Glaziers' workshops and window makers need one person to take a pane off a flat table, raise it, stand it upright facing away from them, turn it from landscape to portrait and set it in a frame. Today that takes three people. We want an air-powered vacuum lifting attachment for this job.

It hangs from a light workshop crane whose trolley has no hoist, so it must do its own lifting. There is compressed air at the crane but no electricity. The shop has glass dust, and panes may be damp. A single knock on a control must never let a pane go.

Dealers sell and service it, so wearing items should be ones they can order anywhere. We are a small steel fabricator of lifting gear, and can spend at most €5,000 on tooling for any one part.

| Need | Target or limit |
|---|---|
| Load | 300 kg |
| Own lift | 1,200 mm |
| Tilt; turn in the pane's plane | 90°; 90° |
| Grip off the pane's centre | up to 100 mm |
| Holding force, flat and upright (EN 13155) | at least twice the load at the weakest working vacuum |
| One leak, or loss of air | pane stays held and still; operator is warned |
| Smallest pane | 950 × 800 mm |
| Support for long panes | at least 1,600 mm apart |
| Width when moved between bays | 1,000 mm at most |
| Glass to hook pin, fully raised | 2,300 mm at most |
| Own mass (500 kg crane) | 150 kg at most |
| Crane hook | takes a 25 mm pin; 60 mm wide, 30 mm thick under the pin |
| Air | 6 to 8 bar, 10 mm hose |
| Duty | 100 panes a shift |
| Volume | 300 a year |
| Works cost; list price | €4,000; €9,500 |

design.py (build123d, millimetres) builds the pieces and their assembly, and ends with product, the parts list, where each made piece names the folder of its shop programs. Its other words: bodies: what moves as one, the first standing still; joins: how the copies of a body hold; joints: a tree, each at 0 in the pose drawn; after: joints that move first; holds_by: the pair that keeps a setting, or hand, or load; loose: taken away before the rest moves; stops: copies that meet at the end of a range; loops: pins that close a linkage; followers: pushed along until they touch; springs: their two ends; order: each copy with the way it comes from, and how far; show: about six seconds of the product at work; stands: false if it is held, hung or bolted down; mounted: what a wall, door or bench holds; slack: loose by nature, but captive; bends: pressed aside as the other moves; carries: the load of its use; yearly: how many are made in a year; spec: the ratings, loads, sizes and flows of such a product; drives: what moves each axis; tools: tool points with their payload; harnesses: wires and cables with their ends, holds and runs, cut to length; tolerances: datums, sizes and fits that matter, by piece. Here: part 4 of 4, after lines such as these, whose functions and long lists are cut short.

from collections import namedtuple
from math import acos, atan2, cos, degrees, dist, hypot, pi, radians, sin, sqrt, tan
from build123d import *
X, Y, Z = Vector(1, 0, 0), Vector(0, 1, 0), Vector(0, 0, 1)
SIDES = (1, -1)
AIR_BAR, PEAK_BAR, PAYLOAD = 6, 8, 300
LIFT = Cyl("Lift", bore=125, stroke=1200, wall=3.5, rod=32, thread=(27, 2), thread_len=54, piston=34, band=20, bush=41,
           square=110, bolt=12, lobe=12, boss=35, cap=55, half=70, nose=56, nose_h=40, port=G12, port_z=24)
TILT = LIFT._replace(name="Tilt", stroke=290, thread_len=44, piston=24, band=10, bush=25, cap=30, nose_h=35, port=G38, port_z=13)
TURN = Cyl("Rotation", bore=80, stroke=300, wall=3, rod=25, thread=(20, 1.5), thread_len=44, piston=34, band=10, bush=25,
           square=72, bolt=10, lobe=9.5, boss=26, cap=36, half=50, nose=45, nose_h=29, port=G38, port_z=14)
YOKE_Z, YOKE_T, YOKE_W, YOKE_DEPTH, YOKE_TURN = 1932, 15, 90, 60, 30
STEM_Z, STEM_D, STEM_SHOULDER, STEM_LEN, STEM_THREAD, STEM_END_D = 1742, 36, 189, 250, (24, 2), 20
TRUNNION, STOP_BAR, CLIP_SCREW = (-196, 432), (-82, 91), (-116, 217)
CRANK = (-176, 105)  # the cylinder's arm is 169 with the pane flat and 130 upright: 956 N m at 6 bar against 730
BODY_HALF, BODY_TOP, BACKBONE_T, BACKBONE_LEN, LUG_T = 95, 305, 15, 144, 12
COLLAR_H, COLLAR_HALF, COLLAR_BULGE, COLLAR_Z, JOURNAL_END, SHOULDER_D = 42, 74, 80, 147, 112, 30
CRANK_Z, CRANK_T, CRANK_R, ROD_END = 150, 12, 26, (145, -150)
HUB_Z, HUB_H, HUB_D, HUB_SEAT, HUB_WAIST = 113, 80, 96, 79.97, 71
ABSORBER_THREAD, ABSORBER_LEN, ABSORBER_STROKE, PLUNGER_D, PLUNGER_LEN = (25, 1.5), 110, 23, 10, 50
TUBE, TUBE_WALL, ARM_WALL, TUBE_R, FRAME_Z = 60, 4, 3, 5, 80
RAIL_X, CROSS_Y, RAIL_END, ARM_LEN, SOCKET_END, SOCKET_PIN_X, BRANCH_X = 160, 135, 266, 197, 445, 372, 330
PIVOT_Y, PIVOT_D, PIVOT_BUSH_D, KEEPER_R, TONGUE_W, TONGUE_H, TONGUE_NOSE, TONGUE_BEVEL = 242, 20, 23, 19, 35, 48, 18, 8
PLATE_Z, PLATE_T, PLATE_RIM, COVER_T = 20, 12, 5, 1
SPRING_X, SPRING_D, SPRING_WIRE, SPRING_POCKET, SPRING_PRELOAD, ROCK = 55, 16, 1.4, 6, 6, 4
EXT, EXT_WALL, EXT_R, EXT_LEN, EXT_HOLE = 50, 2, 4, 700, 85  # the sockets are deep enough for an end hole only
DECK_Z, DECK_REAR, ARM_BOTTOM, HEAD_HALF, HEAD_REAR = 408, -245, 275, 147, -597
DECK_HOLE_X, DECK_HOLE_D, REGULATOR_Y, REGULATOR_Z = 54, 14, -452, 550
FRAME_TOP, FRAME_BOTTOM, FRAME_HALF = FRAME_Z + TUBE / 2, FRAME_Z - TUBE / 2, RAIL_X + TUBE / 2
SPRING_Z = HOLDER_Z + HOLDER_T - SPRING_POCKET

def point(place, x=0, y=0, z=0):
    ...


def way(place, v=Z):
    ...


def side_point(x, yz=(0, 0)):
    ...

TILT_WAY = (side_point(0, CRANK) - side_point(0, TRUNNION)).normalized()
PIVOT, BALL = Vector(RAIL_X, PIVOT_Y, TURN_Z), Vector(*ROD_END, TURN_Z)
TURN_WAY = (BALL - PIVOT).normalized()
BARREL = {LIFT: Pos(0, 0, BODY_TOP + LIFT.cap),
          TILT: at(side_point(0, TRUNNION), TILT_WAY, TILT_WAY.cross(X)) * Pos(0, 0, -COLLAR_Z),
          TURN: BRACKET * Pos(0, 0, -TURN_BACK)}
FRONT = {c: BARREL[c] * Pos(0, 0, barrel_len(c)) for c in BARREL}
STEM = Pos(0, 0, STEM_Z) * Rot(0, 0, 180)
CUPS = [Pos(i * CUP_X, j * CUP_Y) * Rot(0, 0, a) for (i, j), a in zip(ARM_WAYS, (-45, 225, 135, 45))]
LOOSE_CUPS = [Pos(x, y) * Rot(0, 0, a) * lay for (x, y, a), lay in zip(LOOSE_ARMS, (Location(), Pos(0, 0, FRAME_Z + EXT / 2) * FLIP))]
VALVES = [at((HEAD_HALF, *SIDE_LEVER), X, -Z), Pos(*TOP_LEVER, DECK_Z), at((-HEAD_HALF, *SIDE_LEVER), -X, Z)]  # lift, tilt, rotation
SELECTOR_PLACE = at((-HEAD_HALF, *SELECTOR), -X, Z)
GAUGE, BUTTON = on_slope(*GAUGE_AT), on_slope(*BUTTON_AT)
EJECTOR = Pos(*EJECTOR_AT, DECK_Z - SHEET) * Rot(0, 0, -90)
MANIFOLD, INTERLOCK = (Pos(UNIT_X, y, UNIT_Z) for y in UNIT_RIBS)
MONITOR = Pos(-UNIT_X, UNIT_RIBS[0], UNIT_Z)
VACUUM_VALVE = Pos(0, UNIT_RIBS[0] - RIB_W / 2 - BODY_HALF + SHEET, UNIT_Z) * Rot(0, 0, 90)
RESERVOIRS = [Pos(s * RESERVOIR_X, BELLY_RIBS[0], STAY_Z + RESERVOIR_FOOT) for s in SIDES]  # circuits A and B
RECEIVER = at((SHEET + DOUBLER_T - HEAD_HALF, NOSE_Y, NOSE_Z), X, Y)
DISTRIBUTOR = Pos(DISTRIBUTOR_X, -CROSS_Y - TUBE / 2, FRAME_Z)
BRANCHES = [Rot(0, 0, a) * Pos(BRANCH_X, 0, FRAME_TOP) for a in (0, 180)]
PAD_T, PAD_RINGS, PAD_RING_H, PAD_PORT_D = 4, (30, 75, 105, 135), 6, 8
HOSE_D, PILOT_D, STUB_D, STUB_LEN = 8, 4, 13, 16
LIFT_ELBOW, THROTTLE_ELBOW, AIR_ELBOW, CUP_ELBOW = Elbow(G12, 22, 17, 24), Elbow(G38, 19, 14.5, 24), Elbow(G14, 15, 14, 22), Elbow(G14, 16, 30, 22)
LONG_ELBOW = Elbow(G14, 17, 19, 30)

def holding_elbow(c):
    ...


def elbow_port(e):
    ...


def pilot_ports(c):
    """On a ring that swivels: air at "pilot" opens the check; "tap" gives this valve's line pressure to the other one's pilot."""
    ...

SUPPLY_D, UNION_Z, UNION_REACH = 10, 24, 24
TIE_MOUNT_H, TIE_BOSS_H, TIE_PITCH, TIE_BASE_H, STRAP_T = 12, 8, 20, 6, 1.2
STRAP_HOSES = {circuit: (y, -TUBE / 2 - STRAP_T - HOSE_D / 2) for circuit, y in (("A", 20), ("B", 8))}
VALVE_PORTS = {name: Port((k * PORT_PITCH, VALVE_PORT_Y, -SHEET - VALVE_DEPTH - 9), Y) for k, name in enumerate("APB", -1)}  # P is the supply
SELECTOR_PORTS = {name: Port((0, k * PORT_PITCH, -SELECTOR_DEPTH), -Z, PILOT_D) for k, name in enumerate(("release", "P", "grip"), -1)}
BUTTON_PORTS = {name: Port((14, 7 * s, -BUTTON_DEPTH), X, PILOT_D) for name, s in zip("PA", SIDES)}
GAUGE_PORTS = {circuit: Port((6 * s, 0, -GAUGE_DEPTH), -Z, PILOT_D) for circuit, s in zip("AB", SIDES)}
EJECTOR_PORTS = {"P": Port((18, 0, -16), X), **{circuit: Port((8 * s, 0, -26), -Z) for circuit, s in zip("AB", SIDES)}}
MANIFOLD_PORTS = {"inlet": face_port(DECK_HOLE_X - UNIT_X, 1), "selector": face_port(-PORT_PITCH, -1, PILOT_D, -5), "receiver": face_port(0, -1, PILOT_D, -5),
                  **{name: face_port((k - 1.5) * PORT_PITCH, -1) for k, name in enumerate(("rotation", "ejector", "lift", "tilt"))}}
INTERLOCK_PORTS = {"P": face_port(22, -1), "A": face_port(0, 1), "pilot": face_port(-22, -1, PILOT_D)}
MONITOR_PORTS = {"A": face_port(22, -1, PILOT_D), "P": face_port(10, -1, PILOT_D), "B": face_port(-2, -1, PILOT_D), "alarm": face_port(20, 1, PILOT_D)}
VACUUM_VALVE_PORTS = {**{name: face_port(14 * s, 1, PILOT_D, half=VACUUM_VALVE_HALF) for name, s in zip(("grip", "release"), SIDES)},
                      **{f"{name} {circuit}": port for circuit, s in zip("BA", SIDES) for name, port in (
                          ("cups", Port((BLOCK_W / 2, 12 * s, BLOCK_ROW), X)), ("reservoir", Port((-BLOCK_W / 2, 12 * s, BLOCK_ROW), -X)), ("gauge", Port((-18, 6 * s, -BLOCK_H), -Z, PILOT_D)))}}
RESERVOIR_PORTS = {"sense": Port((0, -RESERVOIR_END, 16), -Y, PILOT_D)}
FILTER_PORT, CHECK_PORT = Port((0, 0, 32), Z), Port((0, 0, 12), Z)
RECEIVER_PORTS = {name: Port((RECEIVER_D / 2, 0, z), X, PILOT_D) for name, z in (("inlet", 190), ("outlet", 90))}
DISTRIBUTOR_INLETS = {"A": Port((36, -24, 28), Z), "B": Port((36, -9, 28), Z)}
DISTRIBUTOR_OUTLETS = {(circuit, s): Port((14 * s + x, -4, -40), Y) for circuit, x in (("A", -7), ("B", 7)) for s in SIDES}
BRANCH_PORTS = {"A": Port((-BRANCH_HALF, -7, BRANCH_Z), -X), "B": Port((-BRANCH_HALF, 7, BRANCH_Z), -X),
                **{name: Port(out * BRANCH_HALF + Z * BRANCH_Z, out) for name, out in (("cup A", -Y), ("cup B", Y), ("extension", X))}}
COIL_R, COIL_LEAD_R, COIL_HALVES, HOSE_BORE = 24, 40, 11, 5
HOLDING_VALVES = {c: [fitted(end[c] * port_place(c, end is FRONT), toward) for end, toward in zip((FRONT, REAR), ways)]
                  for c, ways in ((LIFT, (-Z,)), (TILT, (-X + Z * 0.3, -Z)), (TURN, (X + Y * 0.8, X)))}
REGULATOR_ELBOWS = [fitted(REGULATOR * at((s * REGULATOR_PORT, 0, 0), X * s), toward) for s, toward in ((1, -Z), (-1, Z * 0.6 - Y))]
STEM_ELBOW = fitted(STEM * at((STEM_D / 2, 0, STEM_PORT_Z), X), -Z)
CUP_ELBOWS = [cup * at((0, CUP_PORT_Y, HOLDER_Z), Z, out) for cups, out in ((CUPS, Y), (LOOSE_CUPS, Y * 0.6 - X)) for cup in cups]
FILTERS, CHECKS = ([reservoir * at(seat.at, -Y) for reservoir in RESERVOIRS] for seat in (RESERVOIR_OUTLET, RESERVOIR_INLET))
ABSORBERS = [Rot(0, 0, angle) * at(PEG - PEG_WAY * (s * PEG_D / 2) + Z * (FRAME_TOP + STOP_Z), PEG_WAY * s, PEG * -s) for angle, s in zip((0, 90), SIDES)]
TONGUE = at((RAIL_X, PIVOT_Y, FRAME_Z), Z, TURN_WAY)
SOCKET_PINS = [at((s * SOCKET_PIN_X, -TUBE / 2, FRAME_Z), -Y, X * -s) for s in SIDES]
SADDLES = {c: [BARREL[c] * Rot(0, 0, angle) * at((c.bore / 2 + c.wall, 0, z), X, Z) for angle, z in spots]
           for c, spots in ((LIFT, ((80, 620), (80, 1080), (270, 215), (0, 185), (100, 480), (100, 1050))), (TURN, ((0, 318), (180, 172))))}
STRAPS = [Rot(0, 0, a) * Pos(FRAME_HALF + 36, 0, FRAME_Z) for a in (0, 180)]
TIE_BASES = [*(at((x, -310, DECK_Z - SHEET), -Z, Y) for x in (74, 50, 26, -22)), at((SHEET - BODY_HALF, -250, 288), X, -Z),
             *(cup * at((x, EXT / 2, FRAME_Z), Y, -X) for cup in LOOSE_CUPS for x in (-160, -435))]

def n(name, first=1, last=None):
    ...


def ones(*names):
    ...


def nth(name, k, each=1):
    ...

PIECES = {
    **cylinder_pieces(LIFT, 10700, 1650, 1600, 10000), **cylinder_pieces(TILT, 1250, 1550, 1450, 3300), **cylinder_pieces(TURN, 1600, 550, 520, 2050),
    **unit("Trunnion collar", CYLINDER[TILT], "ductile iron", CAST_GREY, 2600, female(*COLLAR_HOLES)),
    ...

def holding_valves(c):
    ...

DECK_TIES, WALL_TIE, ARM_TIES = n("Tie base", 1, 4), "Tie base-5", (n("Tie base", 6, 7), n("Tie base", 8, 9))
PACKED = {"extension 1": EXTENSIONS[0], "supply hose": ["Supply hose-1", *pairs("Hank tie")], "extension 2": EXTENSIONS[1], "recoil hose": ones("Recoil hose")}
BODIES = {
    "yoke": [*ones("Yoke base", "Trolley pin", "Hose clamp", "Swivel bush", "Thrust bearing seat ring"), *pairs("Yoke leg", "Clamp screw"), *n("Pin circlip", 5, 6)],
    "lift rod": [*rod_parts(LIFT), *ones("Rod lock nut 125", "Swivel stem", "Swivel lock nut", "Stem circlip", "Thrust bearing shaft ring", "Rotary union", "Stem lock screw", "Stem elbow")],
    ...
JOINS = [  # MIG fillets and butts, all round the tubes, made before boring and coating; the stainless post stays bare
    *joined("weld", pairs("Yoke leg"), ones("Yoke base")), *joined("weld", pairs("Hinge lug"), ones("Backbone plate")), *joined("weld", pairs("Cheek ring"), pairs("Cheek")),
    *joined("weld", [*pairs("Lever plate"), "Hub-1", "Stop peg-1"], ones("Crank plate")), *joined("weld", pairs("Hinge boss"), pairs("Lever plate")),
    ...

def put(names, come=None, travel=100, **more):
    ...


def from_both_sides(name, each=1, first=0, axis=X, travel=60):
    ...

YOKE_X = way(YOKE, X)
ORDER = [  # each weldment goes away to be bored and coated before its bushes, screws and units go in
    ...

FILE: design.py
    put("Rotary union-1", Z, 150), put("Trolley pin-1", YOKE_X, 120), *from_both_sides("Pin circlip", first=4, axis=YOKE_X),
    put("Head belly plate-1", -Z), put("Arm belly plate-1", -Z, 40), put(n("Belly screw", 1, 8), -Z, 40),
    put("Recoil hose-1", -Y, 600), put("@hank", -Y, 700), put("@extension 2", -Y, 600), put("@extension 1", -Y, 600),
]


# Air, 6 to 8 bar: crane, supply hose, rotary union, stem, recoil hose, filter-regulator, manifold with inlet check. There is no electric part.
# Drives: the manifold feeds port P of three hand valves. Every loaded chamber is shut by a pilot-operated check in its own port, so a cut hose or lost air moves nothing.
#   The lift is single-acting: A raises it, B only opens the check, and it sinks by its weight. Without air, the check's manual exhaust lets it down.
# Vacuum (EN 13155): the ejector runs all the time, and empties two reservoirs through a non-return valve each. Circuits A and B go on apart,
#   through filter, vacuum valve, hose and distributor, to two diagonally opposite cups each. The gauge's two pointers read the cups' side.
# Grip and release: the selector pilots the vacuum valve to "grip", where it stays without air. Release takes the selector and the button together;
#   it opens the cups to the room, and the reservoirs keep their vacuum. No compressed air enters the vacuum side.
# Warning: if either reservoir is weaker than -60 kPa, the monitor blows the whistle from the receiver's own air, and the interlock shuts the raising line.

def mouth(copy, place, port):
    return {"on": copy, "by": "fitting", "at": point(place, *(Vector(port.root) + port.out * STUB_LEN)), "out": way(place, port.out)}


def mouths(copy, place, ports):
    return {name: mouth(copy, place, port) for name, port in ports.items()}


def holding_mouths(c):
    return [mouths(copy, place, {"line": elbow_port(holding_elbow(c)), **pilot_ports(c)}) for copy, place in zip(holding_valves(c), HOLDING_VALVES[c])]


lift_valve, tilt_valve, rotation_valve = (mouths(copy, place, VALVE_PORTS) for copy, place in zip(n("Hand valve", 1, 3), VALVES))
manifold, interlock, monitor = mouths("Air manifold-1", MANIFOLD, MANIFOLD_PORTS), mouths("Lift interlock-1", INTERLOCK, INTERLOCK_PORTS), mouths("Vacuum monitor-1", MONITOR, MONITOR_PORTS)
selector_valve, release_valve = mouths("Vacuum selector-1", SELECTOR_PLACE, SELECTOR_PORTS), mouths("Release valve-1", BUTTON, BUTTON_PORTS)
venturi, air_store = mouths("Ejector-1", EJECTOR, EJECTOR_PORTS), mouths("Air receiver-1", RECEIVER, RECEIVER_PORTS)
vacuum_valve, vacuum_gauge = mouths("Vacuum valve-1", VACUUM_VALVE, VACUUM_VALVE_PORTS), mouths("Vacuum gauge-1", GAUGE, GAUGE_PORTS)
galleries = mouths("Vacuum distributor-1", DISTRIBUTOR, DISTRIBUTOR_INLETS | DISTRIBUTOR_OUTLETS)
(lift_check,), tilt_checks, rotation_checks = (holding_mouths(c) for c in (LIFT, TILT, TURN))
BEFORE_TANKS, INSIDE, OUTSIDE = "Air elbow-2", "Reservoir screw-4", "Trolley pin-1"


def tie(copy, place, along):
    return {"tie": copy, "at": place, "along": along}

def slot_tie(k):
    return tie("Tie mount-1", side_point(BODY_HALF - TIE_MOUNT_H / 2, CLIP_SCREW) - (0, 34, 14 + k * TIE_PITCH), [1, 0.15, 0])


def base_tie(name, places, k, across=HOSE_D, along=X):
    return tie(f"{name}-{k + 1}", point(places[k], z=TIE_BASE_H + across / 2), way(places[k], along))


def console_tie(k):
    return base_tie("Tie base", TIE_BASES, k, 2 * HOSE_D)


def lift_tie(k, *more):
    return base_tie("Tie saddle 125", SADDLES[LIFT], k, *more)


def tube(start, end, d=HOSE_D):
    return {"kind": f"PU hose {d}x{d * HOSE_BORE / HOSE_D:g} blue", "d": d, "from": start, "to": end}


def hose(name, start, end, *via, d=HOSE_D, after=INSIDE, **holds):
    return {"name": name, "after": after, "ends": {"a": start, "b": end}, "holds": holds, "runs": [["a", *via, "b"]], "cables": [tube("a", "b", d)]}


def pilot(*facts, **more):
    return hose(*facts, d=PILOT_D, **more)


def hose_pair(name, first, second, runs, d=HOSE_D, **holds):
    """Two hoses, a and b, that share their ties."""
    return {"name": name, "after": OUTSIDE, "ends": dict(zip(("a", "a end", "b", "b end"), first + second)), "holds": holds, "runs": runs,
            "cables": [tube("a", "a end", d), tube("b", "b end", d)]}


def cross_pilots(name, checks, runs, middle):
    """The pressure that feeds one end of a cylinder opens the check at its other end."""
    front, rear = checks
    return hose_pair(name, [front["tap"], rear["pilot"]], [front["pilot"], rear["tap"]], runs, PILOT_D, middle=middle)


def vacuum_circuit(k, suction, feed, sense, reading):
    circuit = "AB"[k]
    return [hose(f"Suction {circuit}", venturi[circuit], mouth(f"Non-return valve-{k + 1}", CHECKS[k], CHECK_PORT), *suction),
            hose(f"Vacuum feed {circuit}", mouth(f"Vacuum filter-{k + 1}", FILTERS[k], FILTER_PORT), vacuum_valve[f"reservoir {circuit}"], *feed),
            pilot(f"Sense line {circuit}", mouth(f"Vacuum reservoir-{k + 1}", RESERVOIRS[k], RESERVOIR_PORTS["sense"]), monitor[circuit], *sense),
            pilot(f"Gauge line {circuit}", vacuum_valve[f"gauge {circuit}"], vacuum_gauge[circuit], *reading)]


def frame_hose(k, circuit, lead, x, length):
    """From the distributor under the frame to a socket's tie, then round the socket at x to the branch valve."""
    s = SIDES[k]
    return hose(f"Frame hose {circuit}{k + 1}", galleries[circuit, s], mouth(f"Branch valve-{k + 1}", BRANCHES[k], BRANCH_PORTS[circuit]),
                *lead, "socket", length, [s * x, s * 48, 58], [s * x, s * 58, 98], [s * (x + 4), s * 26, 124], after=OUTSIDE,
                socket={"by": f"Socket cable tie-{k + 1}", "at": point(STRAPS[k], 0, *STRAP_HOSES[circuit]), "along": X * s})


HARNESSES = [
    hose("Regulated air", mouth("Air elbow-1", REGULATOR_ELBOWS[0], elbow_port(AIR_ELBOW)), manifold["inlet"], 208, [DECK_HOLE_X, REGULATOR_Y, DECK_Z], after=BEFORE_TANKS),
    hose("Lift feed", manifold["lift"], lift_valve["P"], 155, [64, -612, 358], [88, -645, 325]),
    hose("Tilt feed", manifold["tilt"], tilt_valve["P"], 108),
    hose("Rotation feed", manifold["rotation"], rotation_valve["P"], 240, [27, -605, 368], [5, -634, 352], [-60, -638, 352], [-95, -655, 330]),
    hose("Ejector feed", manifold["ejector"], venturi["P"], 305, [42, -700, 382], [-15, -750, 388]),
    hose("Lift up", lift_valve["A"], interlock["P"], 265, [76, -590, 357], [74, -520, 359], after=BEFORE_TANKS),
    pilot("Selector feed", manifold["selector"], selector_valve["P"], 255, [30, -680, 388], [0, -702, 387], [-50, -702, 376]),
    pilot("Grip pilot", selector_valve["grip"], vacuum_valve["grip"], 100, [-66, -687, 370], [-56, -660, 371]),
    pilot("Release feed", selector_valve["release"], release_valve["P"], 95, [-62, -745, 366]),
    pilot("Release pilot", release_valve["A"], vacuum_valve["release"], 160, [-52, -755, 356], [-50, -690, 366]),
    pilot("Receiver feed", manifold["receiver"], air_store["inlet"], 225, [52, -660, 370], [54, -720, 325]),
    pilot("Monitor feed", air_store["outlet"], monitor["P"], 215, [-46, -690, 340], [-40, -630, 366]),
    pilot("Interlock pilot", monitor["alarm"], interlock["pilot"], 105, after=BEFORE_TANKS),
    *vacuum_circuit(0, (147, [-45, -678, 332], [0, -668, 326]), (175, [42, -700, 308], [28, -732, 342]), (125, [20, -622, 340], [-18, -612, 358]), (125, [6, -715, 322])),
    *vacuum_circuit(1, (61,), (175, [-36, -700, 308], [-25, -732, 342]), (95, [-48, -626, 360]), (125, [-6, -715, 322])),
    hose_pair("Lift hoses", [{**interlock["A"], "after": BEFORE_TANKS}, lift_check["line"]], [lift_valve["B"], lift_check["pilot"]],
              [["a", 88, "deck"], ["b", 415, [83, -605, 345], [84, -550, 345], [83, -480, 347], [70, -400, 362], "deck"],
               ["deck", 180, [50, -205, 402], "slot", 330, [205, -90, 425], [262, -45, 490], "fork"],
               ["fork", 215, [150, -55, 585], [88, -42, 558], "side", 362, [72, 52, 565], [52, 76, 630], [10, 76, 740], "line low", 571, "line high", 196, "a end"],
               ["fork", 555, [165, -30, 650], [100, 20, 760], [68, 71, 850], "pilot low", 461, "pilot high", 178, "b end"]],
              deck=console_tie(1), slot=slot_tie(1), fork={"at": [228, -42, 555], "along": [-0.8, 0, 0.6]}, side=lift_tie(3, HOSE_D, -Y),
              **{"pilot low": lift_tie(0), "pilot high": lift_tie(1), "line low": lift_tie(4), "line high": lift_tie(5)}),
    hose_pair("Tilt hoses", [tilt_valve["A"], tilt_checks[0]["line"]], [tilt_valve["B"], tilt_checks[1]["line"]],
              [["a", 374, [71, -600, 365], [74, -540, 365], [79, -480, 365], [79, -410, 365], "deck"], ["b", 375, [83, -600, 367], [84, -540, 365], [87, -410, 362], "deck"],
               ["deck", 200, [48, -210, 420], "slot", 465, [175, -130, 440], [220, -90, 500], [185, -88, 570], [100, -85, 582], "fork"],
               ["fork", 180, [-72, -98, 535], "a end"], ["fork", 325, [-80, -115, 600], [-85, -165, 690], "b end"]],
              deck=console_tie(0), slot=slot_tie(0), fork=lift_tie(2, 2 * HOSE_D, Y)),
    hose_pair("Rotation hoses", [rotation_valve["A"], rotation_checks[0]["line"]], [rotation_valve["B"], rotation_checks[1]["line"]],
              [["a", 460, [-82, -594, 348], [-82, -490, 352], [-60, -435, 374], [-5, -390, 382], "deck"], ["b", 445, [-78, -594, 360], [-76, -500, 360], [-55, -445, 374], [0, -398, 380], "deck"],
               ["deck", 185, [40, -215, 385], "slot", 675, [205, -70, 400], [262, 80, 345], [262, 220, 235], "fork"],
               ["fork", 195, [240, 395, 215], "a end"], ["fork", 390, [262, 620, 215], "b end"]],
              deck=console_tie(2), slot=slot_tie(2), fork=base_tie("Tie saddle 80", SADDLES[TURN], 0, 2 * HOSE_D, -X)),
    cross_pilots("Tilt pilots", tilt_checks,
                 [["a", 125, "middle", 260, [-80, -140, 655], [-90, -190, 740], "a end"], ["b", 120, "middle", 260, [-80, -135, 655], [-92, -182, 740], "b end"]],
                 tie("Lower tie rod-2", point(BARREL[TILT], -TILT.square / 2 - 7, TILT.square / 2 + 7, COLLAR_Z + 90), -TILT_WAY)),
    cross_pilots("Rotation pilots", rotation_checks,
                 [["a", 258, [108, 302, 240], "middle", 228, [124, 640, 222], "a end"], ["b", 247, [105, 312, 238], "middle", 218, [126, 630, 220], "b end"]],
                 base_tie("Tie saddle 80", SADDLES[TURN], 1, 2 * PILOT_D, -X)),
    hose_pair("Vacuum lines", [vacuum_valve["cups A"], galleries["A"]], [vacuum_valve["cups B"], galleries["B"]],
              [["a", 320, [5, -520, 362], [5, -400, 360], "deck"], ["b", 315, [-5, -520, 362], [-5, -400, 360], "deck"], ["deck", 170, [-58, -248, 360], "wall"],
               ["wall", 560, [-150, -270, 205], [-115, -320, 185], [-35, -270, 215], "a end"], ["wall", 580, [-160, -268, 208], [-118, -330, 192], [-32, -268, 226], "b end"]],
              deck=console_tie(3), wall=console_tie(4)),
    frame_hose(0, "A", (370, [-22, -75, 40], [50, -20, 42], [150, 20, 42]), 254, 200), frame_hose(0, "B", (345, [-10, -85, 40], [55, -35, 42], [150, 8, 42]), 265, 195),
    frame_hose(1, "A", (265, [-78, -60, 42], [-150, -20, 42]), 254, 200), frame_hose(1, "B", (290, [-68, -50, 42], [-150, -8, 42]), 265, 195),
    *(hose(f"Extension hose {k + 1}", mouth(f"Vacuum elbow-{k + 5}", CUP_ELBOWS[4 + k], elbow_port(CUP_ELBOW)),
           {"by": "open", "body": f"extension {k + 1}", "at": point(cup, -590, EXT / 2 + TIE_BASE_H + HOSE_D / 2, FRAME_Z), "out": way(cup, X)},  # for the branch valve's outer port
           160, "near", 276, "far", 160, after=ARM_TIES[k][1], near=base_tie("Tie base", TIE_BASES, 2 * k + 5), far=base_tie("Tie base", TIE_BASES, 2 * k + 6))
      for k, cup in enumerate(LOOSE_CUPS)),
]


def pull(c, bar):
    return pi / 4 * (c.bore ** 2 - c.rod ** 2) * bar / 10


def push(c, bar):
    return pi / 4 * c.bore ** 2 * bar / 10


def drive(joint, c, force, speed):
    return {"joint": joint, "by": ones(f"{c.name} barrel", f"{c.name} rod"), "rated": round(force(c, AIR_BAR)), "peak": round(force(c, PEAK_BAR)), "speed": speed, "brake": True}


UNPACK = 700
UNPACKED = {f"unpack {name}": UNPACK for name in PACKED}
TILT_TRAVEL = dist(TRUNNION, (-CRANK[1], CRANK[0])) - dist(TRUNNION, CRANK)
TURN_TRAVEL = (BALL - PIVOT).length - dist((RAIL_X, PIVOT_Y), (-ROD_END[1], ROD_END[0]))

product = {
    "name": "Pneumatic vacuum glass lifter with lift, tilt and rotation",
    "yearly": 300,
    "pieces": PIECES,
    "bodies": BODIES,
    "joins": JOINS,
    "joints": [
        {"name": "swivel", "type": "hinge", "on": "yoke", "moves": "lift rod", "at": [0, 0, YOKE_Z + YOKE_T / 2], "axis": Z},
        {"name": "lift", "type": "slide", "on": "lift rod", "moves": "body", "at": point(FRONT[LIFT]), "axis": Z, "range": [-LIFT.stroke, 0], "after": UNPACKED},
        {"name": "tilt", "type": "hinge", "on": "body", "moves": "lever", "at": side_point(0), "axis": X, "range": [0, 90], "holds_by": "load"},  # the air locked in the tilt cylinder holds it
        {"name": "rotation", "type": "hinge", "on": "lever", "moves": "frame", "at": [0, 0, HUB_Z + HUB_H / 2], "axis": -Z, "range": [0, 90], "after": UNPACKED},
        {"name": "trunnion", "type": "hinge", "on": "body", "moves": "tilt barrel", "at": side_point(0, TRUNNION), "axis": X},
        {"name": "tilt stroke", "type": "slide", "on": "tilt barrel", "moves": "tilt rod", "at": point(FRONT[TILT]), "axis": TILT_WAY, "range": [0, TILT_TRAVEL]},
        {"name": "bracket pivot", "type": "hinge", "on": "frame", "moves": "rotation barrel", "at": point(TONGUE), "axis": Z},
        {"name": "rotation stroke", "type": "slide", "on": "rotation barrel", "moves": "rotation rod", "at": point(FRONT[TURN]), "axis": TURN_WAY, "range": [-TURN_TRAVEL, 0]},
        *({"name": f"rocker {k + 1}", "type": "hinge", "on": "frame", "moves": f"cup {k + 1}", "at": point(cup, z=FRAME_Z), "axis": way(cup, Y), "range": [-ROCK, ROCK]}
          for k, cup in enumerate(CUPS)),
        *({"name": f"absorber {k + 1}", "type": "slide", "on": "frame", "moves": f"plunger {k + 1}", "at": point(face, z=-ABSORBER_STROKE), "axis": way(face),
           "range": [-k * ABSORBER_STROKE, (1 - k) * ABSORBER_STROKE]} for k, face in enumerate(ABSORBERS)),
        *({"name": f"socket pin {k + 1}", "type": "hinge", "on": "frame", "moves": f"socket pin {k + 1}", "at": point(pin, z=-TUBE / 2), "axis": Y, "slack": True}
          for k, pin in enumerate(SOCKET_PINS)),
        *({"name": f"unpack {name}", "type": "slide", "on": "yoke", "moves": name, "at": point(LOOSE_CUPS[0]), "axis": -Y, "range": [0, UNPACK], "loose": True,
           "after": {f"unpack {other}": UNPACK for other in list(PACKED)[:k]}} for k, name in enumerate(PACKED)),
    ],
    "loops": [{"between": ["tilt rod", "lever"], "at": side_point(0, CRANK), "axis": X}, {"between": ["rotation rod", "lever"], "at": BALL, "axis": Z, "type": "ball"}],
    "stops": [{"joint": "lift", "at": 0, "between": ["Lift rod-1", "Lift rear cap-1"]}, {"joint": "lift", "at": -LIFT.stroke, "between": ["Lift rod-1", "Lift front cap-1"]},
              {"joint": "tilt", "at": 0, "between": ["Lever plate-1", "Stop sleeve-1"]}, {"joint": "tilt", "at": 90, "between": ["Hub-1", "Tilt buffer-1"]},
              {"joint": "rotation", "at": 0, "between": ["Stop peg-1", "Shock absorber-1"]}, {"joint": "rotation", "at": 90, "between": ["Stop peg-1", "Shock absorber-2"]}],
    "followers": [{"joint": f"absorber {k}", "between": [f"Absorber plunger-{k}", "Stop peg-1"], "toward": 1} for k in (1, 2)],
    "springs": [{"copy": nth("Rocker spring", k, 2)[i], "from": [f"cup {k + 1}", point(cup, s * SPRING_X, 0, SPRING_Z)], "to": ["frame", point(cup, s * SPRING_X, 0, FRAME_BOTTOM)]}
                for k, cup in enumerate(CUPS) for i, s in enumerate(SIDES)],
    "bends": [[copy, f"Vacuum elbow-{k + 1}"] for k, copy in enumerate(("Cup hose A-1", "Cup hose B-1", "Cup hose A-2", "Cup hose B-2"))],
    # The brakes are the pilot-operated checks in the ports. Rated is at 6 bar, peak at 8, both before seal friction
    "drives": [drive("lift", LIFT, pull, 150), drive("tilt stroke", TILT, push, 55), drive("rotation stroke", TURN, pull, 75)],
    "tools": [{"on": "Rotation shaft-1", "at": [0, 0, PLATE_Z - PAD_T - PAD_RING_H], "payload_kg": PAYLOAD}],  # the pane hangs on the cups round this point
    "carries": [{"on": n("Backing plate", 1, 4), "newtons": PAYLOAD * 9.81}],
    "harnesses": HARNESSES,
    "tolerances": {"together": [["Cheek", "Hinge lug"]]},  # their pin holes are reamed through both, with a mandrel in the two trunnion bores
    "order": ORDER,
    "show": [{"move": UNPACKED, "seconds": 0.6},
             {"move": {"lift": -1000}, "seconds": 1.3}, {"move": {"lift": -250}, "seconds": 1.1},
             {"move": {"tilt": 90}, "seconds": 1.3}, {"move": {"rotation": 90}, "seconds": 1.2}, {"move": {"swivel": -90, "lift": -600}, "seconds": 1.3}],
    "stands": False,
    "mounted": ["Trolley pin-1"],  # it hangs in the crane's hook, and swings until it is plumb
    "spec": {"grams": 142000,
             "flows": [{"of": "air", "bar": AIR_BAR, "in": point(STEM, 0, 4 - UNION_REACH, STEM_LEN + UNION_Z), "out": point(STEM_ELBOW, LONG_ELBOW.reach - 4, 0, LONG_ELBOW.height), "bore": 4},
                       {"of": "air", "bar": AIR_BAR, "in": point(EJECTOR, 29, 0, -16), "out": point(EJECTOR, -40, 0, -16), "bore": 1.2}]},  # the other air paths run through hoses and bought valves
}
